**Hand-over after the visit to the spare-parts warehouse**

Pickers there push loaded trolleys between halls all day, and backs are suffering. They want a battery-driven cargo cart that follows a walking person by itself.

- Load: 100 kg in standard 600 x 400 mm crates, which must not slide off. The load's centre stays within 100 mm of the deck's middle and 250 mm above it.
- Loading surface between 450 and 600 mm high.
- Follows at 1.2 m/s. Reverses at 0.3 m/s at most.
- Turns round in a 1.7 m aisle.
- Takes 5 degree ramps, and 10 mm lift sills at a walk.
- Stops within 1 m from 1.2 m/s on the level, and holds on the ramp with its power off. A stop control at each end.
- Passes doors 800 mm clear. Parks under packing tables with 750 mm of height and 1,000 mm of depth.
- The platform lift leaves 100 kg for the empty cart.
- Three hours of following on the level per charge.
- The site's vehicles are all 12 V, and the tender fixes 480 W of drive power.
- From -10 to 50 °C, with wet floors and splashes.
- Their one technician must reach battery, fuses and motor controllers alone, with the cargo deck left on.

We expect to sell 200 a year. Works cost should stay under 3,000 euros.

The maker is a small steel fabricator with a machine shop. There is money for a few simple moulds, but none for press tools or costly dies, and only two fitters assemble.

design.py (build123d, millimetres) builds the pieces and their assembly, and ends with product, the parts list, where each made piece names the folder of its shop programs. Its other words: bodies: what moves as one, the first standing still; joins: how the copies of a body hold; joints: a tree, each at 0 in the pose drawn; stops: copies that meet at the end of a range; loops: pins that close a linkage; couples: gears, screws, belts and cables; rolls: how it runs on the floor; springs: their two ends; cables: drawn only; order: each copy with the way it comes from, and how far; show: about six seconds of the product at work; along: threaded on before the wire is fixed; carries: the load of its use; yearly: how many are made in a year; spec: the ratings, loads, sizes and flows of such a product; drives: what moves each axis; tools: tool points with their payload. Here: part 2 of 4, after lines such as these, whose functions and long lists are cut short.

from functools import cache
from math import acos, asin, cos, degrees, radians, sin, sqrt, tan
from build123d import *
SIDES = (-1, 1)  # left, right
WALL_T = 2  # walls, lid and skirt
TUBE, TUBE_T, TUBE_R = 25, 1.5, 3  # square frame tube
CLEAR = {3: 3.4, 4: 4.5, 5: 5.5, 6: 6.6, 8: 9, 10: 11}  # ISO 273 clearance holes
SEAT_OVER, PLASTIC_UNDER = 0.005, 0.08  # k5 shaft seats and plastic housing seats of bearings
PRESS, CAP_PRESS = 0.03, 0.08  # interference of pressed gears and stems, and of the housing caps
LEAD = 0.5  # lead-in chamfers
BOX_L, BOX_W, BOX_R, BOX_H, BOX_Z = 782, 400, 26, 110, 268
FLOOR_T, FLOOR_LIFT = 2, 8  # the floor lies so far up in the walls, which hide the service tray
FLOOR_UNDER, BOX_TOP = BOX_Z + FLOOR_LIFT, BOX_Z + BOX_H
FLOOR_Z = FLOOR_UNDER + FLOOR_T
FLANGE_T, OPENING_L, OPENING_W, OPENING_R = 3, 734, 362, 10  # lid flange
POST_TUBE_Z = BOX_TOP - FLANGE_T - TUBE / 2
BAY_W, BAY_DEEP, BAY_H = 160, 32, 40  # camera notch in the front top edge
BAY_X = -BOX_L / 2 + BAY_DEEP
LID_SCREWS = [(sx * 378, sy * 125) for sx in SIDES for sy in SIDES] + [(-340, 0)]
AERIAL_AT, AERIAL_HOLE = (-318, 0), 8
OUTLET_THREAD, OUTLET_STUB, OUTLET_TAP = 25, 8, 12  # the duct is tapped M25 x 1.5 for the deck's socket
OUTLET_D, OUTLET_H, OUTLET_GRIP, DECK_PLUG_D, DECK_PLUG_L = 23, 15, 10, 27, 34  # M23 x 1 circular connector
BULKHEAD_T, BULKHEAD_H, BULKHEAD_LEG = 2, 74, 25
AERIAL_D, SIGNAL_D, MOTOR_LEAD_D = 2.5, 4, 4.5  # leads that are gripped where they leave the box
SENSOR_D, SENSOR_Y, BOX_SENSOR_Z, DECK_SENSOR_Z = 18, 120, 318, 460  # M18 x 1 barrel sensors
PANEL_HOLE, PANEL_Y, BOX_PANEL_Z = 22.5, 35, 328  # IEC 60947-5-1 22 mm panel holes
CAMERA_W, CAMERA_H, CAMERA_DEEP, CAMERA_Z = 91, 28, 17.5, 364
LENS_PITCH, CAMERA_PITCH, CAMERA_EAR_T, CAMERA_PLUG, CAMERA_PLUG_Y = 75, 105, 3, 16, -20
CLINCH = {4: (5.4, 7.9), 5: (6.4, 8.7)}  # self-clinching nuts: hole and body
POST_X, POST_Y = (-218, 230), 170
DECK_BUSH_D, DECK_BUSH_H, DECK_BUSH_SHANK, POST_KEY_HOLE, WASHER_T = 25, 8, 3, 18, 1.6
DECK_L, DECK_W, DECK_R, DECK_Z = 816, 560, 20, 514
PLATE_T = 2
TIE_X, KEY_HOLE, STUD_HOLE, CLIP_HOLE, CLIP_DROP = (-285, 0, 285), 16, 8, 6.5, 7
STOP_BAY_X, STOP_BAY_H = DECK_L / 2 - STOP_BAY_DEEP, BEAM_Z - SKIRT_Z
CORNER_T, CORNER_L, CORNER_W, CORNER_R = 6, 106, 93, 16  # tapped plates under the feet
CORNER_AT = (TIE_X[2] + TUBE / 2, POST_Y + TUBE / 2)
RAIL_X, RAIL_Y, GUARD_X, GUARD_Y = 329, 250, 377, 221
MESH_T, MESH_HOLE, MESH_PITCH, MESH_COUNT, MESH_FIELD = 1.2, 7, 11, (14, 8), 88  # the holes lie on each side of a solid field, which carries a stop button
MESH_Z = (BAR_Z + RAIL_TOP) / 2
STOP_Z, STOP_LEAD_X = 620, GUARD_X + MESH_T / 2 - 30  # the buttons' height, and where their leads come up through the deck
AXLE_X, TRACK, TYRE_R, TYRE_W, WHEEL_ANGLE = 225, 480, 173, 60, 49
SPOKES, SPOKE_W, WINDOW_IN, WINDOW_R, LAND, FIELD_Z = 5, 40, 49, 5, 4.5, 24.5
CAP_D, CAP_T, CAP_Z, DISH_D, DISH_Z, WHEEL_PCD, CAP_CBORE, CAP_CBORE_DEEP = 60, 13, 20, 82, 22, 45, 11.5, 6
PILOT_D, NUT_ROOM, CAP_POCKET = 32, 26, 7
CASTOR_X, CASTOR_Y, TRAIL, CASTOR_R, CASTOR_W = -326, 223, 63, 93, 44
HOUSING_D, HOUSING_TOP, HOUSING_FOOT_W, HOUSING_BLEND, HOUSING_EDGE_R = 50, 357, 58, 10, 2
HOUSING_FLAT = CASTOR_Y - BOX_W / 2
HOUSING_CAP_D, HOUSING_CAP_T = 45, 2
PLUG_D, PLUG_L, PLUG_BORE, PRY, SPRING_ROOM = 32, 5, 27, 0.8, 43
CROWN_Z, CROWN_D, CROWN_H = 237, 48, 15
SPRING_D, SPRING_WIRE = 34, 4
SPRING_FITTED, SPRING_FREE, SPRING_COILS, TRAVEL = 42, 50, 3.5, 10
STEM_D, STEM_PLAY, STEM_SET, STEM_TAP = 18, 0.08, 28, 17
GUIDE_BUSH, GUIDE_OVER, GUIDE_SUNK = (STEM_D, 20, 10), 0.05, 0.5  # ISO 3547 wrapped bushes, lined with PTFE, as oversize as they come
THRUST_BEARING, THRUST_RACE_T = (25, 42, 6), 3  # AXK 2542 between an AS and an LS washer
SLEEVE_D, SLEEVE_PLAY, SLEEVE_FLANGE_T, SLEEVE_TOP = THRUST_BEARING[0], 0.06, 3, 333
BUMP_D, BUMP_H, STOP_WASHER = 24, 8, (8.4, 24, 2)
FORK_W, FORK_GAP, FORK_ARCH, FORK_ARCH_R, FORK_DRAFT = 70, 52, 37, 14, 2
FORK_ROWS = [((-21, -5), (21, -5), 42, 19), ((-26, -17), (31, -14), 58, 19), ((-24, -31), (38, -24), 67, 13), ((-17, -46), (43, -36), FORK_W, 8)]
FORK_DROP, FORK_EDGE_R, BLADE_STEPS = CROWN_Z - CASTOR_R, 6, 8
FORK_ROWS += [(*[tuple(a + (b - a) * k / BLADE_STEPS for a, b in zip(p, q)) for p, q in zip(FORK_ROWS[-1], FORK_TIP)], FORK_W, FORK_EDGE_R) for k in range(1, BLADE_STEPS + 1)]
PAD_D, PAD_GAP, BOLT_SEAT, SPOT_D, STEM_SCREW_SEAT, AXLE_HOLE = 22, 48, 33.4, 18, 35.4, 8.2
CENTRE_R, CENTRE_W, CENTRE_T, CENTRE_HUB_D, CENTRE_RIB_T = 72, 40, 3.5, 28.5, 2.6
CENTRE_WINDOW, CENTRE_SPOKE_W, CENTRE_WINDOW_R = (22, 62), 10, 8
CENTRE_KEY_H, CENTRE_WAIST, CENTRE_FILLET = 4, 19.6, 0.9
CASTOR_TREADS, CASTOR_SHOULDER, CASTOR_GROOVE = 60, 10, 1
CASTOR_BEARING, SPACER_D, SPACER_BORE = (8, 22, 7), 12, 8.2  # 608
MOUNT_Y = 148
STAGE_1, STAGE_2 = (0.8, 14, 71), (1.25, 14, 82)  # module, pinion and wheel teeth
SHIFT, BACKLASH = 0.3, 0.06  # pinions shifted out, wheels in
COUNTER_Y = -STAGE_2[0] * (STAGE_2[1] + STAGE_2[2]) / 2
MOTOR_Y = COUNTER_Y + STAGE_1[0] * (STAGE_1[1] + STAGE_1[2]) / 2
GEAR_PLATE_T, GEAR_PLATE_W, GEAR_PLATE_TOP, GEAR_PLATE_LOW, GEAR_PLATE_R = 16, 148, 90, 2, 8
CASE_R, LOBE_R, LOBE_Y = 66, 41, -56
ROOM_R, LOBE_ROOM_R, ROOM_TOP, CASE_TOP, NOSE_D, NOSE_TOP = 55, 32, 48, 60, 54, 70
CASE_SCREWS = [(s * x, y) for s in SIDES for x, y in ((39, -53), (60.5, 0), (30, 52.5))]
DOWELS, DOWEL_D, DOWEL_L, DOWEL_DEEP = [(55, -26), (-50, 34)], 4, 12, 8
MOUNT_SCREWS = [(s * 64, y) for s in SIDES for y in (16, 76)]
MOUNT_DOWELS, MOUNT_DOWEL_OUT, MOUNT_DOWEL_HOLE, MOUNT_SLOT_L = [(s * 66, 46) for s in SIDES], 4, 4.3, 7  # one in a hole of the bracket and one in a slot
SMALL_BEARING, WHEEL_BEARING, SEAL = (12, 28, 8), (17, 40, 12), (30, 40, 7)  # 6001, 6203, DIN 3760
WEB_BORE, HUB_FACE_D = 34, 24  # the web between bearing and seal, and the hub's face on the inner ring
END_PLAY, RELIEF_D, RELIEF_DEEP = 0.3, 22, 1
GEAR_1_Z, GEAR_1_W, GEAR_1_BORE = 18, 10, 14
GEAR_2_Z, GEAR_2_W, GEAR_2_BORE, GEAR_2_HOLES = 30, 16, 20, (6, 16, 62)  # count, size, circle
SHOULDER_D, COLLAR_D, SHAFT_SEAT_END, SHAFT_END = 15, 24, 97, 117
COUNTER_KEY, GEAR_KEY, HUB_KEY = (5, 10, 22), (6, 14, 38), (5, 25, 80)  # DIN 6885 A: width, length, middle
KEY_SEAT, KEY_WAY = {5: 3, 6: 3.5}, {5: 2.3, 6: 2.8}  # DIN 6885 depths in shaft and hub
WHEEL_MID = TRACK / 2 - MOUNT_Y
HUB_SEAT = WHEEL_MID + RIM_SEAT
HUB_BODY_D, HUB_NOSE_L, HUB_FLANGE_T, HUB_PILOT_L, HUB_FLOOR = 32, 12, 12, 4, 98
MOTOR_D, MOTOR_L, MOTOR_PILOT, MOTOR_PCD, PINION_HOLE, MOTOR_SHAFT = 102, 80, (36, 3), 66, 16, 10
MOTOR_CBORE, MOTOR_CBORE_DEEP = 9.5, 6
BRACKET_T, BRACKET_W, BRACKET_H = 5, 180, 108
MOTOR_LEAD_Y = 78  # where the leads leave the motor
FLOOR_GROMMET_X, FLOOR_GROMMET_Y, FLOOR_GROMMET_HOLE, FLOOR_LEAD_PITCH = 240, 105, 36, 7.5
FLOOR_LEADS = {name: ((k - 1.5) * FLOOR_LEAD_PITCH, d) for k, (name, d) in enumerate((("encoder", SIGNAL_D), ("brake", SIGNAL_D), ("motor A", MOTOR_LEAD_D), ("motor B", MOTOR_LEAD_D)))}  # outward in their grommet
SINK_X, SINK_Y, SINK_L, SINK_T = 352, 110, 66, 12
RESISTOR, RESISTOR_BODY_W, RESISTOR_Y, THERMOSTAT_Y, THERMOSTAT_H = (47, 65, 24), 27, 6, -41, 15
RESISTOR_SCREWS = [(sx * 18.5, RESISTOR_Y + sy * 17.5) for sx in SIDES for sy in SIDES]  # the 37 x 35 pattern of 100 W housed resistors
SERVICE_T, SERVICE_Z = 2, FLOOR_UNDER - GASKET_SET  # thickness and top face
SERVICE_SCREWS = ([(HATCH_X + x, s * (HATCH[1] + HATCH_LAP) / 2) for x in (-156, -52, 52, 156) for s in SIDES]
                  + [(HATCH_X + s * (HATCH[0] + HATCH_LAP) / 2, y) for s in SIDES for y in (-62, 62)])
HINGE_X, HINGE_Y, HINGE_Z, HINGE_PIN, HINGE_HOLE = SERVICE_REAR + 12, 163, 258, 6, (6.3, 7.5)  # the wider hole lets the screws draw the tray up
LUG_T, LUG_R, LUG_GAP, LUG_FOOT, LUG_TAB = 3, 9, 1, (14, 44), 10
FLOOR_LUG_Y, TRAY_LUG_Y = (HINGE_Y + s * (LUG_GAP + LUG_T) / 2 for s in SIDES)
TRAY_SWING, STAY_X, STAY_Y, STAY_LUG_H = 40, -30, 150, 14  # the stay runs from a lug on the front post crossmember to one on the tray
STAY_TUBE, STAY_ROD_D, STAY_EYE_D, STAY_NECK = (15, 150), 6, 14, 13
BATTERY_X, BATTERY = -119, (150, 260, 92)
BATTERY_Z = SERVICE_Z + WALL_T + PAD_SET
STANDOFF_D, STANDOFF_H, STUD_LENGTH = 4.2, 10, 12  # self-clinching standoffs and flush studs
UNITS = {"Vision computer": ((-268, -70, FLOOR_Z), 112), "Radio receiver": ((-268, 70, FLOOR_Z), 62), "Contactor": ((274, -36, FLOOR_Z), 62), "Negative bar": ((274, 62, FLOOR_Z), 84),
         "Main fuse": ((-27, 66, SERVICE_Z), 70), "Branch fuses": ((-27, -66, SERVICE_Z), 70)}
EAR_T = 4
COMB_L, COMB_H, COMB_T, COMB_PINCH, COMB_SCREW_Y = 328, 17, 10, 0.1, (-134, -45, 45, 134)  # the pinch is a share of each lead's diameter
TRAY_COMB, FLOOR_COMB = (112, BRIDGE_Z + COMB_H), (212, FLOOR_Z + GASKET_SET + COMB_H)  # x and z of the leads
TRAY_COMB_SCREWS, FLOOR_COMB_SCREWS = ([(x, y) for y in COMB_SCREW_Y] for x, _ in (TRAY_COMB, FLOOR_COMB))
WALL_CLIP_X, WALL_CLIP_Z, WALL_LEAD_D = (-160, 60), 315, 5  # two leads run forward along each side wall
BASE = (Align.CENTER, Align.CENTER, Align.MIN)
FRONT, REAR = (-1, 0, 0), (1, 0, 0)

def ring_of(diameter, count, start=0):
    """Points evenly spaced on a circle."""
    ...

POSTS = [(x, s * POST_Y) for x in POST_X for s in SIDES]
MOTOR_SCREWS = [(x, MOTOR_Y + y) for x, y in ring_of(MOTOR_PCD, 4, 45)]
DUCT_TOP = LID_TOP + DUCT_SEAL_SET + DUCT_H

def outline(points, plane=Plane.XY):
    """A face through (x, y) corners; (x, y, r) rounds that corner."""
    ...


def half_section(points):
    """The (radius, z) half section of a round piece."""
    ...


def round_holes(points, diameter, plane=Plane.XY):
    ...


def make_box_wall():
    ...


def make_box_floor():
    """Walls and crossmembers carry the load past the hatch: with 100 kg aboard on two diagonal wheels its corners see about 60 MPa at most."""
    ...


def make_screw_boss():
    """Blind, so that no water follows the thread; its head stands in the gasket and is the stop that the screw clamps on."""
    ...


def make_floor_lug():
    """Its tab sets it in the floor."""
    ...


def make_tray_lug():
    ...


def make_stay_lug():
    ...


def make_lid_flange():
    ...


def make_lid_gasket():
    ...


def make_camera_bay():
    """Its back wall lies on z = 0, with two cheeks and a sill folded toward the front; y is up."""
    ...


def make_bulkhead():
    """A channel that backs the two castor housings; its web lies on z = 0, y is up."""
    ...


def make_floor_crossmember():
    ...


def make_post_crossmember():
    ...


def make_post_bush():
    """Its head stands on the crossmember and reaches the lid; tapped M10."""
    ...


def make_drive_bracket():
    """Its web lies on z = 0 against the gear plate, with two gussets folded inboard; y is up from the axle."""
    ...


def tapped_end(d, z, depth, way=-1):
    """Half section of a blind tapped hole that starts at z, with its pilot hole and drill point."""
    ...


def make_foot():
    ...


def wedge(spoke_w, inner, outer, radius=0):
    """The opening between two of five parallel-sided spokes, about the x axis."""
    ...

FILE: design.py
def make_hub_cap():
    """It covers the shaft's nut and spreads the four wheel screws over the rim."""
    r = CAP_D / 2
    with BuildPart() as cap:
        revolve(half_section([(0, CAP_POCKET), (NUT_ROOM / 2, CAP_POCKET), (NUT_ROOM / 2, 0), (r, 0), (r, CAP_T - LEAD), (r - LEAD, CAP_T), (0, CAP_T)]))
        with Locations((0, 0, CAP_T)):
            with PolarLocations(WHEEL_PCD / 2, 4):
                CounterBoreHole(CLEAR[6] / 2, CAP_CBORE / 2, CAP_CBORE_DEEP)
    return cap.part


# ---------------------------------------------------------------- castor
SLEEVE_LOW = CROWN_Z + BUMP_H + TRAVEL
SPRING_TOP = CROWN_Z + SPRING_FITTED
SLEEVE_FLANGE_Z = SPRING_TOP + THRUST_BEARING[2]
GUIDE_Z = (SLEEVE_LOW + GUIDE_SUNK, SLEEVE_TOP - GUIDE_SUNK - GUIDE_BUSH[2])
HOUSING_H, HOUSING_SHOULDERS = HOUSING_TOP - BOX_Z, (SLEEVE_FLANGE_Z + SLEEVE_FLANGE_T - BOX_Z, SLEEVE_TOP - 1 - BOX_Z)
HOUSING_FLANK = HOUSING_FLAT - WALL_T - sqrt(HOUSING_BLEND ** 2 - (HOUSING_BLEND - (HOUSING_FOOT_W - HOUSING_D) / 2) ** 2)


def housing_outline():
    """Round outside, with straight flanks that blend into the box's wall."""
    r, foot = HOUSING_D / 2, HOUSING_FOOT_W / 2
    land, flank = HOUSING_FLAT - WALL_T, HOUSING_FLANK
    with BuildSketch() as face:
        with BuildLine():
            ThreePointArc((-r, 0), (0, -r), (r, 0))
            Polyline((-foot, land), (-foot, HOUSING_FLAT), (foot, HOUSING_FLAT), (foot, land))
            for s in SIDES:
                Line((s * r, 0), (s * r, flank))
                TangentArc((s * r, flank), (s * foot, land), tangent=(0, 1))
        make_face()
    return face.sketch


def make_castor_housing():
    """Its back lies against the box. From below: the room for spring and thrust bearing, the sleeve's seat, and the room in which the stem rises."""
    room, seat, plug, top, (low, high) = SPRING_ROOM / 2, SLEEVE_D / 2, PLUG_D / 2, HOUSING_H, HOUSING_SHOULDERS
    with BuildPart() as housing:
        extrude(housing_outline(), top, dir=(0, 0, 1))
        fillet([e for e in housing.edges().group_by(Axis.Z)[-1] if e.center().Y < HOUSING_FLAT - WALL_T], HOUSING_EDGE_R)
        revolve(half_section([(0, 0), (room, 0), (room, low), (seat + LEAD, low), (seat, low + LEAD), (seat, high), (plug, high), (plug, top - LEAD), (plug + LEAD, top), (0, top)]), mode=Mode.SUBTRACT)
    return housing.part


def make_housing_cap():
    """A blade lifts it by the chamfer under its rim."""
    r, plug = HOUSING_CAP_D / 2, (PLUG_D + CAP_PRESS) / 2
    with BuildPart() as cap:
        revolve(half_section([(0, 0), (PLUG_BORE / 2, 0), (PLUG_BORE / 2, -PLUG_L), (plug - LEAD, -PLUG_L), (plug, LEAD - PLUG_L), (plug, 0), (r - PRY, 0), (r, PRY),
                              (r, HOUSING_CAP_T - LEAD), (r - LEAD, HOUSING_CAP_T), (0, HOUSING_CAP_T)]))
    return cap.part


def make_swivel_sleeve():
    """Pressed into the housing, with a bush at each end and grease between them; its flange backs the thrust bearing and its nose meets the bump ring."""
    bore, nose, flange, seat = (d / 2 for d in (GUIDE_BUSH[1], SLEEVE_D - SLEEVE_PLAY, THRUST_BEARING[1], SLEEVE_D + PRESS))
    back = SLEEVE_FLANGE_Z + SLEEVE_FLANGE_T
    points = [(bore + LEAD, SLEEVE_LOW), (nose - LEAD, SLEEVE_LOW), (nose, SLEEVE_LOW + LEAD), (nose, SLEEVE_FLANGE_Z), (flange, SLEEVE_FLANGE_Z), (flange, back), (seat, back),
              (seat, SLEEVE_TOP - LEAD), (seat - LEAD, SLEEVE_TOP), (bore + LEAD, SLEEVE_TOP), (bore, SLEEVE_TOP - LEAD), (bore, SLEEVE_LOW + LEAD)]
    with BuildPart() as sleeve:
        revolve(half_section([(r, z - SLEEVE_LOW) for r, z in points]))
    return sleeve.part


STEM_L = SLEEVE_TOP - CROWN_Z + STEM_SET


def make_castor_stem():
    """Its lower end is pressed into the fork, the rest slides and turns in the two bushes; tapped M8 at both ends.

    A 3 g blow on a 20 mm sill bends it with 380 MPa and presses the bushes with 28 MPa; they bear 250."""
    tight, loose = (STEM_D + PRESS) / 2, (STEM_D - STEM_PLAY) / 2
    with BuildPart() as stem:
        revolve(half_section([*reversed(tapped_end(8, 0, STEM_TAP, 1)), (tight - LEAD, 0), (tight, LEAD), (tight, STEM_SET), (loose, STEM_SET + 1), (loose, STEM_L - LEAD),
                              (loose - LEAD, STEM_L), *tapped_end(8, STEM_L, STEM_TAP)]))
    return stem.part


def make_castor_spring():
    with BuildPart() as spring:
        Cylinder(SPRING_D / 2, SPRING_FITTED, align=BASE)
        Hole(SPRING_D / 2 - SPRING_WIRE)
    return spring.part


def fork_section(front, rear, width, radius, half=False):
    """A rounded section between two edges of the fork, drafted both ways from its middle plane."""
    a, b = Vector(front[0], 0, front[1]), Vector(rear[0], 0, rear[1])
    plane = Plane((a + b) / 2, x_dir=b - a, z_dir=(b - a).cross(Vector(0, 1, 0)))
    u, v = (b - a).length / 2, width / 2
    lean = u - v * tan(radians(FORK_DRAFT))
    points = [(lean, -v, radius), (u, 0), (lean, v, radius)]
    return outline(points + ([(0, v), (0, -v)] if half else [(-p[0], *p[1:]) for p in reversed(points)]), plane)


@cache
def fork_skin():
    """The fork's outside: a round crown that flows into swept blades with round ends."""
    with BuildPart() as skin:
        loft([fork_section(*row) for row in FORK_ROWS])
        revolve(fork_section(*FORK_ROWS[-1], half=True), Axis((TRAIL, 0, -FORK_DROP), (0, 1, 0)), 180)
        revolve(half_section([(0, -CROWN_H), (CROWN_D / 2, -CROWN_H), (CROWN_D / 2, 0, 4), (0, 0)]))
    return skin.part


def fork_gap(pad_gap):
    """The room for the wheel between the blades, less the two axle pads."""
    w = FORK_GAP / 2
    with BuildPart() as gap:
        extrude(outline([(-w, -FORK_DROP - 40), (w, -FORK_DROP - 40), (w, -FORK_ARCH - 1, FORK_ARCH_R), (0, -FORK_ARCH), (-w, -FORK_ARCH - 1, FORK_ARCH_R)], Plane.YZ.offset(-50)), 160)
        for s in SIDES:
            extrude(round_holes([(TRAIL, -FORK_DROP)], PAD_D + 2, Plane.XZ.offset(s * w)), w - pad_gap / 2, dir=(0, s, 0), taper=15, mode=Mode.SUBTRACT)
    return gap.part


def make_castor_fork():
    with BuildPart() as fork:
        add(fork_skin())
        add(fork_gap(PAD_GAP), mode=Mode.SUBTRACT)
        # stem seat and the spot face for its screw
        revolve(half_section([(0, 0), (STEM_D / 2 + LEAD, 0), (STEM_D / 2, -LEAD), (STEM_D / 2, -STEM_SET), (CLEAR[8] / 2, -STEM_SET), (CLEAR[8] / 2, -STEM_SCREW_SEAT),
                              (SPOT_D / 2, -STEM_SCREW_SEAT), (SPOT_D / 2, -FORK_ARCH - 1), (0, -FORK_ARCH - 1)]), mode=Mode.SUBTRACT)
        extrude(round_holes([(TRAIL, -FORK_DROP)], AXLE_HOLE, Plane.XZ), FORK_W, both=True, mode=Mode.SUBTRACT)
        for s in SIDES:
            extrude(round_holes([(TRAIL, -FORK_DROP)], SPOT_D, Plane.XZ.offset(s * BOLT_SEAT)), s * 5, mode=Mode.SUBTRACT)
    return fork.part


CENTRE_SEAT = CASTOR_BEARING[1] - PLASTIC_UNDER
CENTRE_SEAT_DEEP = CASTOR_BEARING[2] + 0.1  # the bolt clamps the inner rings on the spacer before the outer ones bottom


def castor_centre(seat_d):
    """A hub and a rim on a thin web with five windows, and a rib along each spoke; 1 degree of draft from the middle plane."""
    w, t, hub, seat, waist = CENTRE_W / 2, CENTRE_T / 2, CENTRE_HUB_D / 2, seat_d / 2, CENTRE_WAIST / 2
    lean, floor, inside = w * tan(radians(1)), w - CENTRE_SEAT_DEEP, CENTRE_R - CENTRE_T
    side = [(waist + lean / 2, floor), (seat, floor), (seat, w - LEAD), (seat + LEAD, w), (hub - lean, w), (hub, t, CENTRE_FILLET), (inside - lean, t, CENTRE_FILLET), (inside, w), (CENTRE_R - lean, w),
            (CENTRE_R, t), (CENTRE_R + CENTRE_KEY_H, t)]
    window = Rot(0, 0, 180 / SPOKES) * wedge(CENTRE_SPOKE_W, *CENTRE_WINDOW, CENTRE_WINDOW_R)
    rib = CENTRE_RIB_T / 2
    with BuildPart() as spoke:
        extrude(outline([(rib, 0), (rib - lean, w - 2), (lean - rib, w - 2), (-rib, 0), (lean - rib, 2 - w), (rib - lean, 2 - w)], Plane.YZ.offset(hub - 1.5)), inside - hub + 2.5)
    with BuildPart() as centre:
        revolve(half_section([(waist, 0)] + side + [(p[0], -p[1], *p[2:]) for p in reversed(side)]))
        for k in range(SPOKES):
            extrude(Rot(0, 0, 360 * k / SPOKES) * window, w, both=True, mode=Mode.SUBTRACT)
        with PolarLocations(0, SPOKES):
            add(spoke.part)
    return centre.part


def make_castor_centre():
    return castor_centre(CENTRE_SEAT)


def make_castor_tyre():
    """Moulded over the centre's rim and its key, with grooves across both shoulders and one round its crown."""
    w, rim, t = CASTOR_W / 2, CENTRE_W / 2, CENTRE_T / 2
    side = [(CENTRE_R + CENTRE_KEY_H, t), (CENTRE_R, t), (CENTRE_R - rim * tan(radians(1)), rim), (CENTRE_R + 4, w, 3), (CASTOR_R, w, CASTOR_SHOULDER)]
    sole = [(CASTOR_R + 1, 0), (CASTOR_R - 1.5, 0), (CASTOR_R - 1.5, w - 1.5, CASTOR_SHOULDER - 1.5), (CASTOR_R - CASTOR_SHOULDER - 1, w - 1.5), (CASTOR_R - CASTOR_SHOULDER - 1, w + 1), (CASTOR_R + 1, w + 1)]
    with BuildPart() as groove:
        extrude(half_section(sole), 1, both=True)
    with BuildPart() as tyre:
        revolve(half_section(side + [(p[0], -p[1], *p[2:]) for p in reversed(side)]))
        revolve(half_section([(CASTOR_R - CASTOR_GROOVE, -1), (CASTOR_R + 1, -2), (CASTOR_R + 1, 2), (CASTOR_R - CASTOR_GROOVE, 1)]), mode=Mode.SUBTRACT)
        with PolarLocations(0, CASTOR_TREADS):
            add([groove.part, Rot(180, 0, 180 / CASTOR_TREADS) * groove.part], mode=Mode.SUBTRACT)
    return tyre.part


def plain_ring(bore, outside, length):
    with BuildPart() as ring:
        Cylinder(outside / 2, length, align=BASE)
        Hole(bore / 2)
    return ring.part


SPACER_L, AXLE_BUSH_L = CENTRE_W - 2 * CASTOR_BEARING[2], (PAD_GAP - CENTRE_W) / 2 - 0.1


def make_bearing_spacer():
    return plain_ring(SPACER_BORE, SPACER_D, SPACER_L)


def make_axle_bush():
    return plain_ring(SPACER_BORE, SPACER_D, AXLE_BUSH_L)


# ---------------------------------------------------------------- gearbox
def gear_radii(module, teeth, shift):
    """Root and tip radius."""
    return module * (teeth / 2 + shift - 1.25), module * (teeth / 2 + shift + 1)


def gear_face(module, teeth, shift, z=0):
    """Involute teeth of 20 degrees with round roots, the first on the x axis."""
    pressure, pitch, (root, tip) = radians(20), module * teeth / 2, gear_radii(module, teeth, shift)
    base, step = pitch * cos(pressure), radians(360 / teeth)
    involute = lambda a: tan(a) - a
    thickness = module * (radians(90) + 2 * shift * tan(pressure)) - BACKLASH
    half = lambda r: thickness / 2 / pitch + involute(pressure) - involute(acos(min(base / r, 1)))
    foot = root + 0.3 * module
    flank = [foot, (foot + tip) / 2, tip] if foot > base else [foot, (foot + base) / 2, base, (base + tip) / 2, tip]
    edges = []
    for k in range(teeth):
        at = lambda r, a: Vector(r * cos(k * step + a), r * sin(k * step + a), z)
        points = [at(r, -half(r)) for r in flank] + [at(tip, 0)] + [at(r, half(r)) for r in reversed(flank)] + [at(root, step / 2), at(foot, step - half(foot))]
        for a, b, c in zip(points[::2], points[1::2], points[2::2]):
            edges.append(Edge.make_line(a, c) if (b - a).cross(c - a).length < 1e-9 else Edge.make_three_point_arc(a, b, c))
    return Face(Wire(edges))


def keyway(bore, width):
    """DIN 6885 keyway of a hub, on the x axis."""
    top = bore / 2 + KEY_WAY[width]
    return outline([(0, -width / 2), (top, -width / 2), (top, width / 2), (0, width / 2)])


def key_face(key, diameter):
    """The round-ended outline of a key on the floor of its seat, on the x side of a shaft."""
    width, length, middle = key
    with BuildSketch(Plane.YZ.offset(diameter / 2 - KEY_SEAT[width])) as face:
        with Locations((0, middle)):
            SlotOverall(length, width, rotation=90)
    return face.sketch


def gear_wheel(stage, width, bore, key):
    with BuildPart() as gear:
        extrude(gear_face(stage[0], stage[2], -SHIFT), width, dir=(0, 0, 1))
        r = bore / 2
        revolve(half_section([(0, 0), (r + LEAD, 0), (r, LEAD), (r, width - LEAD), (r + LEAD, width), (0, width)]), mode=Mode.SUBTRACT)
        extrude(keyway(bore, key[0]), width, dir=(0, 0, 1), mode=Mode.SUBTRACT)
    return gear.part


def make_counter_gear():
    return gear_wheel(STAGE_1, GEAR_1_W, GEAR_1_BORE, COUNTER_KEY)


def make_output_gear():
    count, size, circle = GEAR_2_HOLES
    with BuildPart() as gear:
        add(gear_wheel(STAGE_2, GEAR_2_W, GEAR_2_BORE, GEAR_KEY))
        extrude(round_holes(ring_of(circle, count, 30), size), GEAR_2_W, mode=Mode.SUBTRACT)
    return gear.part


TAIL_Z = GEAR_PLATE_T - SMALL_BEARING[2]
JOURNAL_D, JOURNAL_L = SMALL_BEARING[0] + SEAT_OVER, SMALL_BEARING[2] - END_PLAY
PINION_Z = (GEAR_1_Z + GEAR_1_W, ROOM_TOP - 1)


def make_countershaft():
    """The second stage's pinion is cut on it; the first stage's wheel is pressed and keyed on beside it."""
    journal, seat, shoulder, low, high = JOURNAL_D / 2, (GEAR_1_BORE + PRESS) / 2, GEAR_1_BORE / 2, GEAR_PLATE_T - JOURNAL_L, ROOM_TOP + JOURNAL_L
    with BuildPart() as shaft:
        revolve(half_section([(0, low), (journal - LEAD, low), (journal, low + LEAD), (journal, GEAR_PLATE_T), (seat - 0.3, GEAR_PLATE_T), (seat, GEAR_PLATE_T + 0.3), (seat, PINION_Z[0]),
                              (shoulder, PINION_Z[1]), (shoulder, ROOM_TOP), (journal, ROOM_TOP), (journal, high - LEAD), (journal - LEAD, high), (0, high)]))
        extrude(gear_face(*STAGE_2[:2], SHIFT, PINION_Z[0]), PINION_Z[1] - PINION_Z[0], dir=(0, 0, 1))
        extrude(key_face(COUNTER_KEY, GEAR_1_BORE), COUNTER_KEY[0], dir=(1, 0, 0), mode=Mode.SUBTRACT)
    return shaft.part


HUB_PLAY, NUT_RELIEF = 0.03, (9.4, 3.5)  # slip fits of hub and rim; DIN 76 relief of the M12 end


def output_shaft_steps():
    """(radius, z) from the tail journal to the threaded end."""
    low, gear_end = GEAR_PLATE_T - JOURNAL_L, GEAR_2_Z + GEAR_2_W - END_PLAY
    journal, shoulder, collar, seat, bearing, hub = (d / 2 for d in (JOURNAL_D, SHOULDER_D, COLLAR_D, GEAR_2_BORE + PRESS, WHEEL_BEARING[0] + SEAT_OVER, WHEEL_BEARING[0] - HUB_PLAY))
    relief, thread_from = NUT_RELIEF[0] / 2, SHAFT_SEAT_END + NUT_RELIEF[1]
    return [(journal - LEAD, low), (journal, low + LEAD), (journal, GEAR_PLATE_T), (shoulder, GEAR_PLATE_T), (shoulder, GEAR_1_Z), (collar, GEAR_1_Z), (collar, GEAR_2_Z), (seat, GEAR_2_Z),
            (seat, gear_end - LEAD), (seat - LEAD, gear_end), (bearing, gear_end), (bearing, CASE_TOP), (hub, CASE_TOP + 1), (hub, SHAFT_SEAT_END - LEAD), (hub - LEAD, SHAFT_SEAT_END),
            (relief, SHAFT_SEAT_END), (relief, thread_from), (6, thread_from), (6, SHAFT_END - 1.2), (4.8, SHAFT_END)]


def make_output_shaft():
    steps = output_shaft_steps()
    with BuildPart() as shaft:
        revolve(half_section([(0, steps[0][1]), *steps, (0, SHAFT_END)]))
        for key, diameter in ((GEAR_KEY, GEAR_2_BORE), (HUB_KEY, WHEEL_BEARING[0])):
            extrude(key_face(key, diameter), key[0], dir=(1, 0, 0), mode=Mode.SUBTRACT)
    return shaft.part


HUB_TOP = HUB_SEAT + HUB_PILOT_L
HUB_NOSE = [(HUB_FACE_D / 2, CASE_TOP), (SEAL[0] / 2 - 1, CASE_TOP + 1), (SEAL[0] / 2, CASE_TOP + 3)]  # the lead-in ends before the seal begins
SEAL_Z = NOSE_TOP - SEAL[2]


def make_wheel_hub():
    """Keyed on the output shaft; its nose, hardened and ground, runs in the seal and clamps the bearing, its pilot centres the rim."""
    bore, nose, body, flange, pilot, room = (d / 2 for d in (WHEEL_BEARING[0], SEAL[0], HUB_BODY_D, CAP_D, PILOT_D - 2 * HUB_PLAY, NUT_ROOM))
    back = HUB_SEAT - HUB_FLANGE_T
    with BuildPart() as hub:
        revolve(half_section([(bore + LEAD, CASE_TOP), *HUB_NOSE, (nose, CASE_TOP + HUB_NOSE_L), (body, CASE_TOP + HUB_NOSE_L), (body, back, 3),
                              (flange, back), (flange, HUB_SEAT), (pilot, HUB_SEAT), (pilot, HUB_TOP - LEAD), (pilot - LEAD, HUB_TOP), (room, HUB_TOP), (room, HUB_FLOOR),
                              (bore, HUB_FLOOR), (bore, CASE_TOP + LEAD)]))
        extrude(keyway(WHEEL_BEARING[0], HUB_KEY[0]), HUB_TOP, dir=(0, 0, 1), mode=Mode.SUBTRACT)
        extrude(round_holes(ring_of(WHEEL_PCD, 4), 6), HUB_TOP, mode=Mode.SUBTRACT)
    return hub.part


def case_outline():
    """A pear: round about the axle, with a lobe about the countershaft."""
    s = (CASE_R - LOBE_R) / -LOBE_Y
    c = sqrt(1 - s * s)
    high, low = (CASE_R * c, -CASE_R * s), (LOBE_R * c, LOBE_Y - LOBE_R * s)
    with BuildSketch() as face:
        with BuildLine():
            ThreePointArc(high, (0, CASE_R), (-high[0], high[1]))
            ThreePointArc(low, (0, LOBE_Y - LOBE_R), (-low[0], low[1]))
            for side in SIDES:
                Line((side * high[0], high[1]), (side * low[0], low[1]))
        make_face()
    return face.sketch


def gear_plate_outline():
    w = GEAR_PLATE_W / 2
    with BuildSketch() as face:
        add(case_outline())
        add(outline([(-w, GEAR_PLATE_LOW + 4, GEAR_PLATE_R), (-CASE_R + 10, -20), (CASE_R - 10, -20), (w, GEAR_PLATE_LOW + 4, GEAR_PLATE_R), (w, GEAR_PLATE_TOP, GEAR_PLATE_R), (-w, GEAR_PLATE_TOP, GEAR_PLATE_R)]))
        fillet([face.vertices().sort_by_distance((s * CASE_R, -8, 0))[0] for s in SIDES], 2 * GEAR_PLATE_R)
    return face.sketch


def gear_room():
    with BuildSketch() as face:
        Circle(ROOM_R)
        with Locations((0, COUNTER_Y)):
            Circle(LOBE_ROOM_R)
    return face.sketch


def bearing_pocket(bearing, z, way):
    """Half section of a seat that starts at z, with a lead-in and a relief under the inner ring."""
    r, floor = bearing[1] / 2, z + way * (bearing[2] + END_PLAY / 2)
    return half_section([(0, z), (r + LEAD, z), (r, z + way * LEAD), (r, floor), (RELIEF_D / 2, floor), (RELIEF_D / 2, floor + way * RELIEF_DEEP), (0, floor + way * RELIEF_DEEP)])


def make_gear_plate():
    """It carries the motor and the inner bearings, and is bolted to the bracket."""
    t = GEAR_PLATE_T
    with BuildPart() as plate:
        extrude(gear_plate_outline(), t)
        for y in (0, COUNTER_Y):
            revolve(Pos(0, y, 0) * bearing_pocket(SMALL_BEARING, t, -1), Axis((0, y, 0), (0, 0, 1)), mode=Mode.SUBTRACT)
        extrude(round_holes([(0, MOTOR_Y)], MOTOR_PILOT[0]), MOTOR_PILOT[1] + LEAD, mode=Mode.SUBTRACT)
        for points, diameter in (([(0, MOTOR_Y)], PINION_HOLE), (CASE_SCREWS, 5), (MOUNT_SCREWS, 8), (DOWELS + MOUNT_DOWELS, DOWEL_D)):
            extrude(round_holes(points, diameter), t, mode=Mode.SUBTRACT)
        with Locations(*[(x, y, t) for x, y in MOTOR_SCREWS]):
            CounterBoreHole(CLEAR[5] / 2, MOTOR_CBORE / 2, MOTOR_CBORE_DEEP)
    return plate.part


def make_gear_case():
    """Dowelled to the plate on flange sealant and filled with grease; it carries the outer bearings and the seal."""
    seat, seal, floor = WHEEL_BEARING[1] / 2, SEAL[1] / 2, CASE_TOP + END_PLAY / 2
    with BuildPart() as case:
        extrude(Pos(0, 0, GEAR_PLATE_T) * case_outline(), CASE_TOP - GEAR_PLATE_T)
        extrude(round_holes([(0, 0)], NOSE_D, Plane.XY.offset(CASE_TOP)), NOSE_TOP - CASE_TOP)
        extrude(gear_room(), ROOM_TOP, mode=Mode.SUBTRACT)
        revolve(half_section([(0, ROOM_TOP), (seat + LEAD, ROOM_TOP), (seat, ROOM_TOP + LEAD), (seat, floor), (WEB_BORE / 2, floor), (WEB_BORE / 2, SEAL_Z), (seal, SEAL_Z),
                              (seal, NOSE_TOP - LEAD), (seal + LEAD, NOSE_TOP), (0, NOSE_TOP)]), mode=Mode.SUBTRACT)
        revolve(Pos(0, COUNTER_Y, 0) * bearing_pocket(SMALL_BEARING, ROOM_TOP, 1), Axis((0, COUNTER_Y, 0), (0, 0, 1)), mode=Mode.SUBTRACT)
        extrude(round_holes(CASE_SCREWS, CLEAR[5]), CASE_TOP, mode=Mode.SUBTRACT)
        extrude(round_holes(DOWELS, DOWEL_D + 0.02), GEAR_PLATE_T + DOWEL_DEEP, mode=Mode.SUBTRACT)
    return case.part


# ---------------------------------------------------------------- standard parts
def turned(points):
    with BuildPart() as part:
        revolve(half_section(points))
    return part.part


def hexagon(across, z=0):
    with BuildSketch(Plane.XY.offset(z)) as face:
        RegularPolygon(across / 2, 6, major_radius=False)
    return face.sketch


def screw(d, length, head, socket):
    """head: half section from the shank outward and up; socket: across flats, depth."""
    top = head[-1][1]
    with BuildPart() as part:
        revolve(half_section([(0, -length), (d / 2 - 0.4, -length), (d / 2, 0.4 - length), (d / 2, 0), *head, (0, top)]))
        extrude(hexagon(socket[0], top), -socket[1], mode=Mode.SUBTRACT)
    return part.part


def cap_screw(d, length):
    r, key = {5: (4.25, 4), 6: (5, 5), 8: (6.5, 6)}[d]
    return screw(d, length, [(r, 0), (r, 0.9 * d), (r - 0.1 * d, d)], (key, 0.55 * d))


def button_screw(d, length):
    r, key = {3: (2.85, 2), 4: (3.8, 2.5), 5: (4.75, 3), 8: (7, 5)}[d]
    h = 0.55 * d
    return screw(d, length, [(r, 0), (r, 0.15 * h), (0.9 * r, 0.4 * h), (0.7 * r, 0.75 * h), (0.45 * r, h)], (key, 0.55 * h))


def nut(d, across, height, collar=0):
    with BuildPart() as part:
        extrude(hexagon(across), height)
        if collar:
            Cylinder(0.45 * across, height + collar, align=BASE)
        Hole(d / 2)
    return part.part


def bearing_rings(bore, outside, width):
    race = bore + 0.32 * (outside - bore)
    return plain_ring(bore, race, width), plain_ring(race + 0.6, outside, width)


def parallel_key(key, diameter):
    with BuildPart() as part:
        extrude(key_face(key, diameter), key[0], dir=(1, 0, 0))
    return part.part


def flush_stud(d):
    return turned([(0, 0), (d / 2, 0), (d / 2, STUD_LENGTH - 0.5), (d / 2 - 0.5, STUD_LENGTH), (0, STUD_LENGTH)])


def pierced(section, leads):
    """A round rubber part with a hole (x, y, diameter) for each lead."""
    with BuildPart() as part:
        revolve(half_section(section))
        for x, y, diameter in leads:
            with Locations((x, y)):
                Hole(diameter / 2)
    return part.part


def grommet(hole, sheet, leads):
    r, lip = hole / 2, hole / 2 + 3
    return pierced([(0, -2), (lip, -2), (lip, 0), (r, 0), (r, sheet), (lip, sheet), (lip, sheet + 2, 1.2), (0, sheet + 2)], leads)

def make_aerial_grommet(lead=AERIAL_D):
    """Pushed in from above, until its barb springs out under the sheet at z = 0."""
    r = AERIAL_HOLE / 2
    return pierced([(0, -3), (r - 1, -3), (r + 0.7, -0.5), (r + 0.7, 0), (r, 0), (r, WALL_T), (r + 2, WALL_T), (r + 2, WALL_T + 2, 1.2), (0, WALL_T + 2)], [(0, 0, lead)])


def make_floor_grommet():
    return grommet(FLOOR_GROMMET_HOLE, FLOOR_T, [(0, y, diameter) for y, diameter in FLOOR_LEADS.values()])


def make_weld_stud():
    return turned([(0, 0), (3.25, 0), (3.25, 0.8), (2.5, 0.8), (2.5, 9.5), (2, 10), (0, 10)])


def make_flange_nut():
    with BuildPart() as part:
        Cylinder(5.9, 1, align=BASE)
        extrude(hexagon(8), 5)
        Hole(2.5)
    return part.part


CLIP_MOUTH, CLIP_WALL = 3.2, 1.4  # a lead is pressed in and pulled out through the mouth


def make_cable_clip():
    """Its split stem goes through a tie's lower wall at z = 0, and its barbs spring out inside; its jaws are open below."""
    r, eye, mouth = CLIP_HOLE / 2 - 0.1, SIGNAL_D + 0.2, CLIP_MOUTH / 2
    with BuildPart() as clip:
        revolve(half_section([(0, 0), (r, 0), (r, TUBE_T + 0.1), (r + 0.5, TUBE_T + 0.1), (r - 1, 7), (0, 7)]))
        extrude(outline([(-5, -5), (5, -5), (5, 5), (-5, 5)]), -4.5)
        extrude(round_holes([(0, -CLIP_DROP)], eye + 2 * CLIP_WALL, Plane.YZ), 5, both=True)
        with Locations((0, 0, -3)):
            Box(3, 10, 10, align=BASE, mode=Mode.SUBTRACT)
        extrude(round_holes([(0, -CLIP_DROP)], eye, Plane.YZ), 5, both=True, mode=Mode.SUBTRACT)
        flare = [(mouth, -CLIP_DROP), (mouth, -CLIP_DROP - 2), (mouth + 1, -CLIP_DROP - 4)]
        extrude(outline(flare + [(-y, z) for y, z in reversed(flare)], Plane.YZ), 5, both=True, mode=Mode.SUBTRACT)
    return clip.part


def make_wall_clip():
    """Its back sticks to the wall at z = 0; two leads are pressed in from above, behind its finger."""
    base, finger, half = 2, 2 + WALL_LEAD_D, WALL_LEAD_D + 1
    outside = finger + CLIP_WALL
    with BuildPart() as clip:
        extrude(outline([(-12, 0), (12, 0), (12, base), (-half, base), (-half, finger), (half - 1, finger), (half + 0.5, base + CLIP_MOUTH), (half + 3, outside),
                         (-half - CLIP_WALL, outside), (-half - CLIP_WALL, base), (-12, base)], Plane.YZ), 8, both=True)
    return clip.part


def clinch_nut(d):
    shank, body = (size / 2 for size in CLINCH[d])
    return turned([(d / 2, -0.9), (shank, -0.9), (shank, 0), (body, 0), (body, 2), (d / 2, 2)])


def make_deck_plug():
    """Flush with the deck's top at z = 0; it tapers under the plate."""
    r = POST_KEY_HOLE / 2
    return turned([(0, -5), (r - 2, -5), (r - 0.5, -PLATE_T - 1), (r + 0.3, -PLATE_T), (r + 0.3, 0), (0, 0)])


CLIP_GROOVE = (5, 0.75)  # DIN 6799, 6 mm pin
PIN_GRIP = 2 * LUG_T + LUG_GAP + 0.5


def make_hinge_pin():
    r, groove, end = HINGE_PIN / 2, CLIP_GROOVE[0] / 2, PIN_GRIP + CLIP_GROOVE[1]
    return turned([(0, -2), (5, -2), (5, 0), (r, 0), (r, PIN_GRIP), (groove, PIN_GRIP), (groove, end), (r, end), (r, end + 1.5), (r - LEAD, end + 2), (0, end + 2)])


def make_pin_clip():
    with BuildPart() as clip:
        add(plain_ring(CLIP_GROOVE[0], 11, 0.7))
        extrude(outline([(0, -2.05), (6, -2.05), (6, 2.05), (0, 2.05)]), 0.7, mode=Mode.SUBTRACT)
    return clip.part


# ---------------------------------------------------------------- bought units
BRAKE_D, BRAKE_L, DISC_Z, DISC_T, DISC_HEX, ENCODER_D, ENCODER_L, COVER_D, COVER_L = 80, 28, 4, 8, 14, 36, 12, 92, 44
LEAD_BOSS_Z = MOTOR_LEAD_Y - MOUNT_Y
COVER_END, GLAND_D, GLAND_H, GLAND_Y = -MOTOR_L - COVER_L, 10, 6, (52, 36)  # glands of the brake's and the encoder's lead
LEVER_L, LEVER_W, LEVER_T, LEVER_PIVOT, LEVER_UP, LEVER_SWING = 170, 14, 4, 10, 30, 30


def make_motor_stator():
    r, bore, pilot = MOTOR_D / 2, MOTOR_SHAFT / 2 + 0.05, MOTOR_PILOT[0] / 2 - 0.02
    with BuildPart() as stator:
        revolve(half_section([(bore, MOTOR_PILOT[1]), (pilot - LEAD, MOTOR_PILOT[1]), (pilot, MOTOR_PILOT[1] - LEAD), (pilot, 0), (r, 0), (r, -MOTOR_L, 3), (bore, -MOTOR_L), (bore, 10 - MOTOR_L),
                              (r - 8, 10 - MOTOR_L), (r - 8, -52), (33, -52), (33, -14), (bore, -14)]))
        # lead outlet on top, a brush cap on each side
        extrude(round_holes([(0, LEAD_BOSS_Z)], 14, Plane.XZ.offset(4 - r)), 10, dir=(0, 1, 0))
        for s in SIDES:
            extrude(round_holes([(0, -62)], 18, Plane.YZ.offset(s * (r - 4))), s * 6)
        extrude(round_holes(ring_of(MOTOR_PCD, 4, 45), 5), -10, mode=Mode.SUBTRACT)
    return stator.part


def make_motor_rotor():
    shaft, end = MOTOR_SHAFT / 2, -MOTOR_L - BRAKE_L - ENCODER_L / 2
    with BuildPart() as rotor:
        revolve(half_section([(0, end), (shaft, end), (shaft, -68), (14, -68), (14, -55), (shaft, -55), (shaft, -50), (32.4, -50), (32.4, -18), (shaft, -18), (shaft, GEAR_1_Z - 1), (0, GEAR_1_Z - 1)]))
        extrude(gear_face(*STAGE_1[:2], SHIFT, GEAR_1_Z - 1), GEAR_1_W + 2, dir=(0, 0, 1))
        extrude(hexagon(DISC_HEX, -MOTOR_L - DISC_Z - 0.5), 1 - DISC_T)
    return rotor.part


def make_brake():
    """Mounting plate, three spacers, and the pressure plate with its coil."""
    z = -MOTOR_L
    with BuildPart() as brake:
        extrude(round_holes([(0, 0)], BRAKE_D, Plane.XY.offset(z)), -DISC_Z)
        extrude(round_holes(ring_of(BRAKE_D - 9, 3, 30), 7, Plane.XY.offset(z)), -DISC_Z - DISC_T)
        extrude(round_holes([(0, 0)], BRAKE_D, Plane.XY.offset(z - DISC_Z - DISC_T)), DISC_Z + DISC_T - BRAKE_L)
        Hole(MOTOR_SHAFT / 2 + 4)
    return brake.part


def make_brake_disc():
    with BuildPart() as disc:
        extrude(round_holes([(0, 0)], BRAKE_D - 20, Plane.XY.offset(-MOTOR_L - DISC_Z)), -DISC_T)
        extrude(hexagon(DISC_HEX + 0.1, -MOTOR_L - DISC_Z), -DISC_T, mode=Mode.SUBTRACT)
    return disc.part


def make_encoder():
    z, bore = -MOTOR_L - BRAKE_L, MOTOR_SHAFT / 2 + 1
    return turned([(bore, z), (ENCODER_D / 2, z), (ENCODER_D / 2, z - ENCODER_L), (0, z - ENCODER_L), (0, z - ENCODER_L / 2 - 1), (bore, z - ENCODER_L / 2 - 1)])


def make_brake_cover():
    """Closed, with a gland for each lead and a drain below; its end carries the lever's sealed pivot, and two stops each side for a left or a right lever."""
    z, r, end = -MOTOR_L, COVER_D / 2, COVER_END
    stop_r, stop_d = 34, 6
    aside = degrees(asin((LEVER_W + stop_d) / 2 / stop_r))
    stops = [(s * stop_r * cos(radians(a)), stop_r * sin(radians(a))) for s in SIDES for a in (LEVER_UP + aside, LEVER_UP - LEVER_SWING - aside)]
    with BuildPart() as cover:
        revolve(half_section([(r - 2, z), (r, z), (r, end, 5), (0, end), (0, end + 2), (r - 2, end + 2, 3)]))
        extrude(round_holes(stops, stop_d, Plane.XY.offset(end)), -LEVER_T - 1)
        head = end - LEVER_T - 0.4
        revolve(half_section([(0, end), (LEVER_PIVOT / 2, end), (LEVER_PIVOT / 2, head), (8, head), (8, head - 2), (0, head - 2)]))
        glands = [(0, y - MOUNT_Y) for y in GLAND_Y]
        extrude(round_holes(glands, GLAND_D, Plane.XZ.offset(1.5 - r)), GLAND_H + 1.5, dir=(0, 1, 0))
        extrude(round_holes(glands, SIGNAL_D, Plane.XZ), r + GLAND_H, dir=(0, 1, 0), mode=Mode.SUBTRACT)
        extrude(round_holes([(0, z - 5)], 3, Plane.XZ), r, dir=(0, -1, 0), mode=Mode.SUBTRACT)
    return cover.part


def make_brake_lever():
    """It ends under the box's rear edge. Pushed down, its ball ramp lifts the pressure plate and latches, and its switch bars the drive."""
    with BuildPart() as lever:
        with BuildSketch(Plane.XY.offset(COVER_END - 0.2)):
            Circle(LEVER_W)
            Rectangle(LEVER_L, LEVER_W, align=(Align.MIN, Align.CENTER))
            with Locations((LEVER_L, 0)):
                Circle(LEVER_W - 2)
            Circle(LEVER_PIVOT / 2 + 0.05, mode=Mode.SUBTRACT)
        extrude(amount=-LEVER_T)
    return lever.part


TERMINAL_Z, TERMINAL_L = 350, 12  # the battery's sockets


def make_battery():
    with BuildPart() as battery:
        Box(*BATTERY, align=BASE)
        fillet(battery.edges().filter_by(Axis.Z), 6)
        with Locations((BATTERY[0] / 2, 112, TERMINAL_Z - BATTERY_Z), (BATTERY[0] / 2, -112, TERMINAL_Z - BATTERY_Z)):
            Box(2 * TERMINAL_L, 36, 16)
    return battery.part


def footed_unit(name):
    """A body on a foot with two holes, and terminals on top."""
    pitch, (body, studs) = UNITS[name][1], UNIT_BODY[name]
    with BuildPart() as unit:
        with BuildSketch():
            RectangleRounded(body[0], pitch + 14, 4)
        extrude(amount=EAR_T)
        with BuildSketch():
            RectangleRounded(body[0], body[1], 4)
        extrude(amount=body[2])
        extrude(round_holes([(0, s * pitch / 2) for s in SIDES], CLEAR[4]), EAR_T, mode=Mode.SUBTRACT)
        if studs:
            extrude(round_holes([(0, y) for y in studs], 8, Plane.XY.offset(body[2])), 9)
    return unit.part


UNIT_BODY = {"Vision computer": ((60, 96, 32), ()), "Radio receiver": ((36, 46, 18), ()), "Contactor": ((42, 46, 50), (-12, 12)),
             "Negative bar": ((22, 68, 28), (-27, -9, 9, 27)), "Main fuse": ((24, 54, 28), (-15, 15)), "Branch fuses": ((24, 54, 28), (-19.5, -6.5, 6.5, 19.5))}


def make_braking_resistor():
    with BuildPart() as resistor:
        with Locations((0, RESISTOR_Y)):
            Box(*RESISTOR[:2], EAR_T, align=BASE)
            Box(RESISTOR_BODY_W, *RESISTOR[1:], align=BASE)
        extrude(round_holes(RESISTOR_SCREWS, CLEAR[4]), EAR_T, mode=Mode.SUBTRACT)
    return resistor.part


def make_thermostat():
    with BuildPart() as thermostat:
        revolve(half_section([(0, -6), (1.6, -6), (2, -5.6), (2, 0), (7.5, 0), (7.5, THERMOSTAT_H, 1), (0, THERMOSTAT_H)]))
        extrude(hexagon(16), 3)
    return thermostat.part


def make_deck_socket():
    """Its flange seals on the duct's top at z = 0."""
    stub, r = OUTLET_THREAD / 2, OUTLET_D / 2
    with BuildPart() as socket:
        revolve(half_section([(0, -OUTLET_STUB), (stub - 1, -OUTLET_STUB), (stub, 1 - OUTLET_STUB), (stub, 0), (r, 0), (r, OUTLET_H - LEAD), (r - LEAD, OUTLET_H), (0, OUTLET_H)]))
        extrude(hexagon(27), 4)
    return socket.part


def make_deck_lead_plug():
    """Its knurled ring is turned by hand, through the slot between lid and skirt; its gland grips the deck's five leads."""
    r, bore, low, elbow = DECK_PLUG_D / 2, OUTLET_D / 2, OUTLET_H - OUTLET_GRIP, DECK_SENSOR_Z - DUCT_TOP
    with BuildPart() as plug:
        revolve(half_section([(bore, low), (r, low), (r, elbow + bore + 0.5, 5), (0, elbow + bore + 0.5), (0, OUTLET_H), (bore, OUTLET_H)]))
        extrude(round_holes([(0, elbow)], OUTLET_D - 1, Plane.XZ), -DECK_PLUG_L)
    return plug.part


STAY_TOP, STAY_FOOT = Vector(POST_X[0] + TUBE / 2 + STAY_LUG_H, STAY_Y, POST_TUBE_Z), Vector(STAY_X, STAY_Y, SERVICE_Z + STAY_LUG_H)
HINGE = Axis((HINGE_X, 0, HINGE_Z), (0, -1, 0))
STAY_L, STAY_OPEN = ((p - STAY_TOP).length for p in (STAY_FOOT, HINGE.position + (STAY_FOOT - HINGE.position).rotate(Axis.Y, -TRAY_SWING)))
STAY_STROKE, STAY_GLAND_Z, PISTON = STAY_OPEN - STAY_L, STAY_TUBE[1] - 10, (12, 6)


def stay_eye(z, way):
    """A flat eye that far along the stay, with its neck."""
    with BuildSketch(Plane.XZ) as face:
        with Locations((0, z)):
            Circle(STAY_EYE_D / 2)
            with Locations((0, way * STAY_NECK / 2)):
                Rectangle(STAY_ROD_D - 1, STAY_NECK)
            Circle(HINGE_PIN / 2 + 0.1, mode=Mode.SUBTRACT)
    return face.sketch


def make_stay_tube():
    """Its eye lies on the origin; the piston ends the stroke against its gland."""
    r, rod, bore, end, floor = STAY_TUBE[0] / 2, STAY_ROD_D / 2 + 0.05, PISTON[0] / 2, STAY_TUBE[1], STAY_GLAND_Z - STAY_STROKE - PISTON[1] - 3
    with BuildPart() as tube:
        revolve(half_section([(0, STAY_NECK), (r, STAY_NECK, 2), (r, end, 2), (rod, end), (rod, STAY_GLAND_Z), (bore, STAY_GLAND_Z), (bore, floor), (0, floor)]))
        extrude(stay_eye(0, 1), LUG_T / 2, both=True)
    return tube.part


def make_stay_rod():
    r, piston, face, end = STAY_ROD_D / 2, PISTON[0] / 2 - 0.05, STAY_GLAND_Z - STAY_STROKE, STAY_L - STAY_NECK
    with BuildPart() as rod:
        revolve(half_section([(0, face - PISTON[1]), (piston, face - PISTON[1]), (piston, face), (r, face), (r, end), (0, end)]))
        extrude(stay_eye(STAY_L, -1), LUG_T / 2, both=True)
    return rod.part


def make_camera():
    """Its back lies on z = 0, bedded on sealant round the plug and the screws; its two ears are screwed on from outside."""
    with BuildPart() as camera:
        with BuildSketch():
            RectangleRounded(CAMERA_W, CAMERA_H, 6)
        extrude(amount=CAMERA_DEEP)
        fillet(camera.edges().group_by(Axis.Z)[-1], 2)
        extrude(round_holes([(x, 0) for x in (-LENS_PITCH / 2, 0, LENS_PITCH / 2)], 9, Plane.XY.offset(CAMERA_DEEP)), -1.5, mode=Mode.SUBTRACT)
        with BuildSketch():
            SlotCenterToCenter(CAMERA_PITCH, 12)
            add(round_holes([(s * CAMERA_PITCH / 2, 0) for s in SIDES], CLEAR[4]), mode=Mode.SUBTRACT)
        extrude(amount=CAMERA_EAR_T)
    return camera.part


SENSOR_L, PANEL_L, SWITCH_L = 38, 36, 34  # behind the panel


def panel_unit(d, length, front):
    """A threaded barrel behind the panel's face at z = 0, and that half section in front of it; the seal under its collar is left out"""
    return turned([(0, -length), (d / 2 - 1, -length), (d / 2, 1 - length), (d / 2, 0), *front, (0, front[-1][1])])


def make_infrared_sensor():
    """A spanner turns it by its hexagon from outside; its lead plugs into its back."""
    with BuildPart() as sensor:
        add(panel_unit(SENSOR_D, SENSOR_L, [(11, 0), (11, 6), (9, 8)]))
        extrude(hexagon(24), 5)
    return sensor.part


def make_main_switch():
    """Its body stays behind the panel's inner face at z = 0; its low wing stands in a threaded neck, and ends 3 mm inside the deck's rim."""
    with BuildPart() as switch:
        revolve(half_section([(0, -SWITCH_L), (22, -SWITCH_L, 3), (22, 0), (11, 0), (11, 8), (6, 8), (6, 10), (0, 10)]))
        with Locations((0, 0, 9)):
            Box(5, 20, 8, align=BASE)
        extrude(round_holes([(s * 11, 0) for s in SIDES], 8, Plane.XY.offset(-SWITCH_L)), -9)
    return switch.part


# ---------------------------------------------------------------- places
def facing(origin, normal):
    """A place whose z is that level direction and whose y is up."""
    return Plane(origin, x_dir=(-normal[1], normal[0], 0), z_dir=normal).location


def meshing(angle, teeth, mate_teeth, toward):
    """The turn of a gear whose mate stands at that angle and sees it in that direction."""
    return toward + 180 + (180 - teeth * (angle - toward)) / mate_teeth


UPSIDE, ACROSS = Rot(180, 0, 0), Rot(0, 0, 90)
COUNTER_ANGLE = meshing(WHEEL_ANGLE, STAGE_2[2], STAGE_2[1], -90)
ROTOR_ANGLE = meshing(COUNTER_ANGLE, STAGE_1[2], STAGE_1[1], 90)
DRIVES = [facing((AXLE_X, s * MOUNT_Y, TYRE_R), (0, s, 0)) for s in SIDES]
OUTPUTS = [d * Rot(0, 0, WHEEL_ANGLE) for d in DRIVES]
COUNTERS = [d * Pos(0, COUNTER_Y, 0) * Rot(0, 0, COUNTER_ANGLE) for d in DRIVES]
MOTORS = [d * Pos(0, MOTOR_Y, 0) for d in DRIVES]
LEVERS = [m * Rot(0, 0, 90 + s * (90 - LEVER_UP)) for m, s in zip(MOTORS, SIDES)]
FLOOR_LUGS, TRAY_LUGS = ([facing((HINGE_X, s * y + LUG_T / 2, HINGE_Z), (0, -1, 0)) for s in SIDES] for y in (FLOOR_LUG_Y, TRAY_LUG_Y))
HINGE_PINS = [facing((HINGE_X, s * (TRAY_LUG_Y + LUG_T / 2), HINGE_Z), (0, -s, 0)) for s in SIDES] + [facing(p + (0, LUG_T / 2, 0), (0, -1, 0)) for p in (STAY_TOP, STAY_FOOT)]
STAY_LUGS = [pin * Pos(0, 0, LUG_T + LUG_GAP) * Rot(0, 0, turn) for pin, turn in zip(HINGE_PINS[2:], (-90, 0))]
STAY_WAY = (STAY_FOOT - STAY_TOP).normalized()
STAY_AT = Plane(STAY_TOP, x_dir=Vector(0, 1, 0).cross(STAY_WAY), z_dir=STAY_WAY).location
COMBS = [facing((x, 0, z), REAR) * turn * Pos(0, 0, -COMB_T / 2) for x, z in (TRAY_COMB, FLOOR_COMB) for turn in (Rot(0, 0, 0), UPSIDE)]
SINKS = [Pos(SINK_X, s * SINK_Y, FLOOR_UNDER) * Rot(0, 0, 90 - 90 * s) for s in SIDES]
WHEELS = [o * Pos(0, 0, WHEEL_MID) for o in OUTPUTS]
SWIVELS = [Pos(CASTOR_X, s * CASTOR_Y, 0) for s in SIDES]
CASTORS = [facing((CASTOR_X + TRAIL, s * CASTOR_Y, CASTOR_R), (0, -1, 0)) * Rot(0, 0, -90 * s) for s in SIDES]
FLOOR_TUBE_X = [AXLE_X + s * (BRACKET_W - BRACKET_T) / 2 for s in SIDES]
SENSORS = [facing((x, s * SENSOR_Y, z), FRONT) for x, z in ((-BOX_L / 2, BOX_SENSOR_Z), (-STOP_BAY_X, DECK_SENSOR_Z)) for s in SIDES]
GAUGE_AT = facing((STOP_BAY_X, SENSOR_Y, DECK_SENSOR_Z), REAR)
STOP_BUTTONS = [facing((s * (GUARD_X + MESH_T / 2), 0, STOP_Z), (s, 0, 0)) for s in SIDES]
STOP_NUTS = [p * Pos(0, 0, -MESH_T) * UPSIDE for p in STOP_BUTTONS]
STOP_COVERS = [facing((s * (GUARD_X - MESH_T / 2), 0, MESH_Z), (-s, 0, 0)) for s in SIDES]
CHARGE_AT, SWITCH_AT = (facing((BOX_L / 2, s * PANEL_Y, BOX_PANEL_Z), REAR) for s in SIDES)
CAMERA_AT = facing((BAY_X - WALL_T, 0, CAMERA_Z), FRONT)
BEHIND = Pos(0, 0, -WALL_T) * UPSIDE
CORNER_PLACES = [Pos(0, 0, DECK_Z - PLATE_T - CORNER_T / 2) * turn * Pos(*CORNER_AT, -CORNER_T / 2) for turn in (Rot(0, 0, 180), Rot(0, 180, 0), Rot(180, 0, 0), Rot(0, 0, 0))]

if __name__ == "__main__":
    small_inner, small_outer = bearing_rings(*SMALL_BEARING)
    wheel_inner, wheel_outer = bearing_rings(*WHEEL_BEARING)
    castor_inner, castor_outer = bearing_rings(*CASTOR_BEARING)
    foot, panel_nut = make_foot(), nut(22, 27, 4)
    dowel = turned([(0, 0), (1.6, 0), (2, 0.4), (2, DOWEL_L - 0.4), (1.6, DOWEL_L), (0, DOWEL_L)])

    def copies(piece, places):
        return [place * piece for place in places]

    def up(places, *heights):
        return [place * Pos(0, 0, z) for place in places for z in heights]

    def on(places, points, z):
        return [place * Pos(x, y, z) for place in places for x, y in points]

    def unit(name):
        return Pos(*UNITS[name][0]) * footed_unit(name)

    here = [Pos(0, 0, 0)]
    assembly = Compound(children=[
        Pos(0, 0, FLOOR_UNDER) * make_box_floor(),  # Box floor-1
        Pos(0, 0, BOX_Z) * make_box_wall(),  # Box wall-1
        *copies(make_floor_crossmember(), [Pos(x, 0, FLOOR_Z + TUBE / 2) * ACROSS for x in FLOOR_TUBE_X]),  # Floor crossmember
        *copies(make_post_crossmember(), [Pos(x, 0, POST_TUBE_Z) * ACROSS for x in POST_X]),  # Post crossmember
        *copies(make_post_bush(), on(here, POSTS, POST_TUBE_Z + TUBE / 2)),  # Post bush
        facing((CASTOR_X - BULKHEAD_T / 2, 0, FLOOR_Z + BULKHEAD_H / 2), REAR) * make_bulkhead(),  # Bulkhead-1
        facing((BAY_X, 0, BOX_TOP - BAY_H), FRONT) * make_camera_bay(),  # Camera bay-1
        Pos(0, 0, BOX_TOP - FLANGE_T) * make_lid_flange(),  # Lid flange-1
        *copies(make_screw_boss(), on(here, LID_SCREWS, BOX_TOP) + [p * UPSIDE for p in on(here, SERVICE_SCREWS, FLOOR_UNDER)] + on(here, FLOOR_COMB_SCREWS, FLOOR_Z)),  # Screw boss
        *copies(make_drive_bracket(), [d * Rot(0, 180, 0) for d in DRIVES]),  # Drive bracket
        *copies(make_floor_lug(), FLOOR_LUGS),  # Floor lug
        *copies(make_tray_lug(), TRAY_LUGS),  # Tray lug
        *copies(make_stay_lug(), STAY_LUGS),  # Stay lug
        STAY_AT * make_stay_tube(),  # Stay tube-1
        STAY_AT * make_stay_rod(),  # Stay rod-1
        *copies(make_hinge_pin(), HINGE_PINS),  # Hinge pin
        *copies(make_pin_clip(), [p * Rot(0, 0, turn) for p, turn in zip(up(HINGE_PINS, PIN_GRIP), (90, 90, 90, -90))]),  # Pin clip
        *copies(make_castor_housing(), [w * Pos(0, 0, BOX_Z) * Rot(0, 0, 90 + 90 * s) for w, s in zip(SWIVELS, SIDES)]),  # Castor housing
        Pos(0, 0, BOX_TOP) * make_lid_gasket(),  # Lid gasket-1
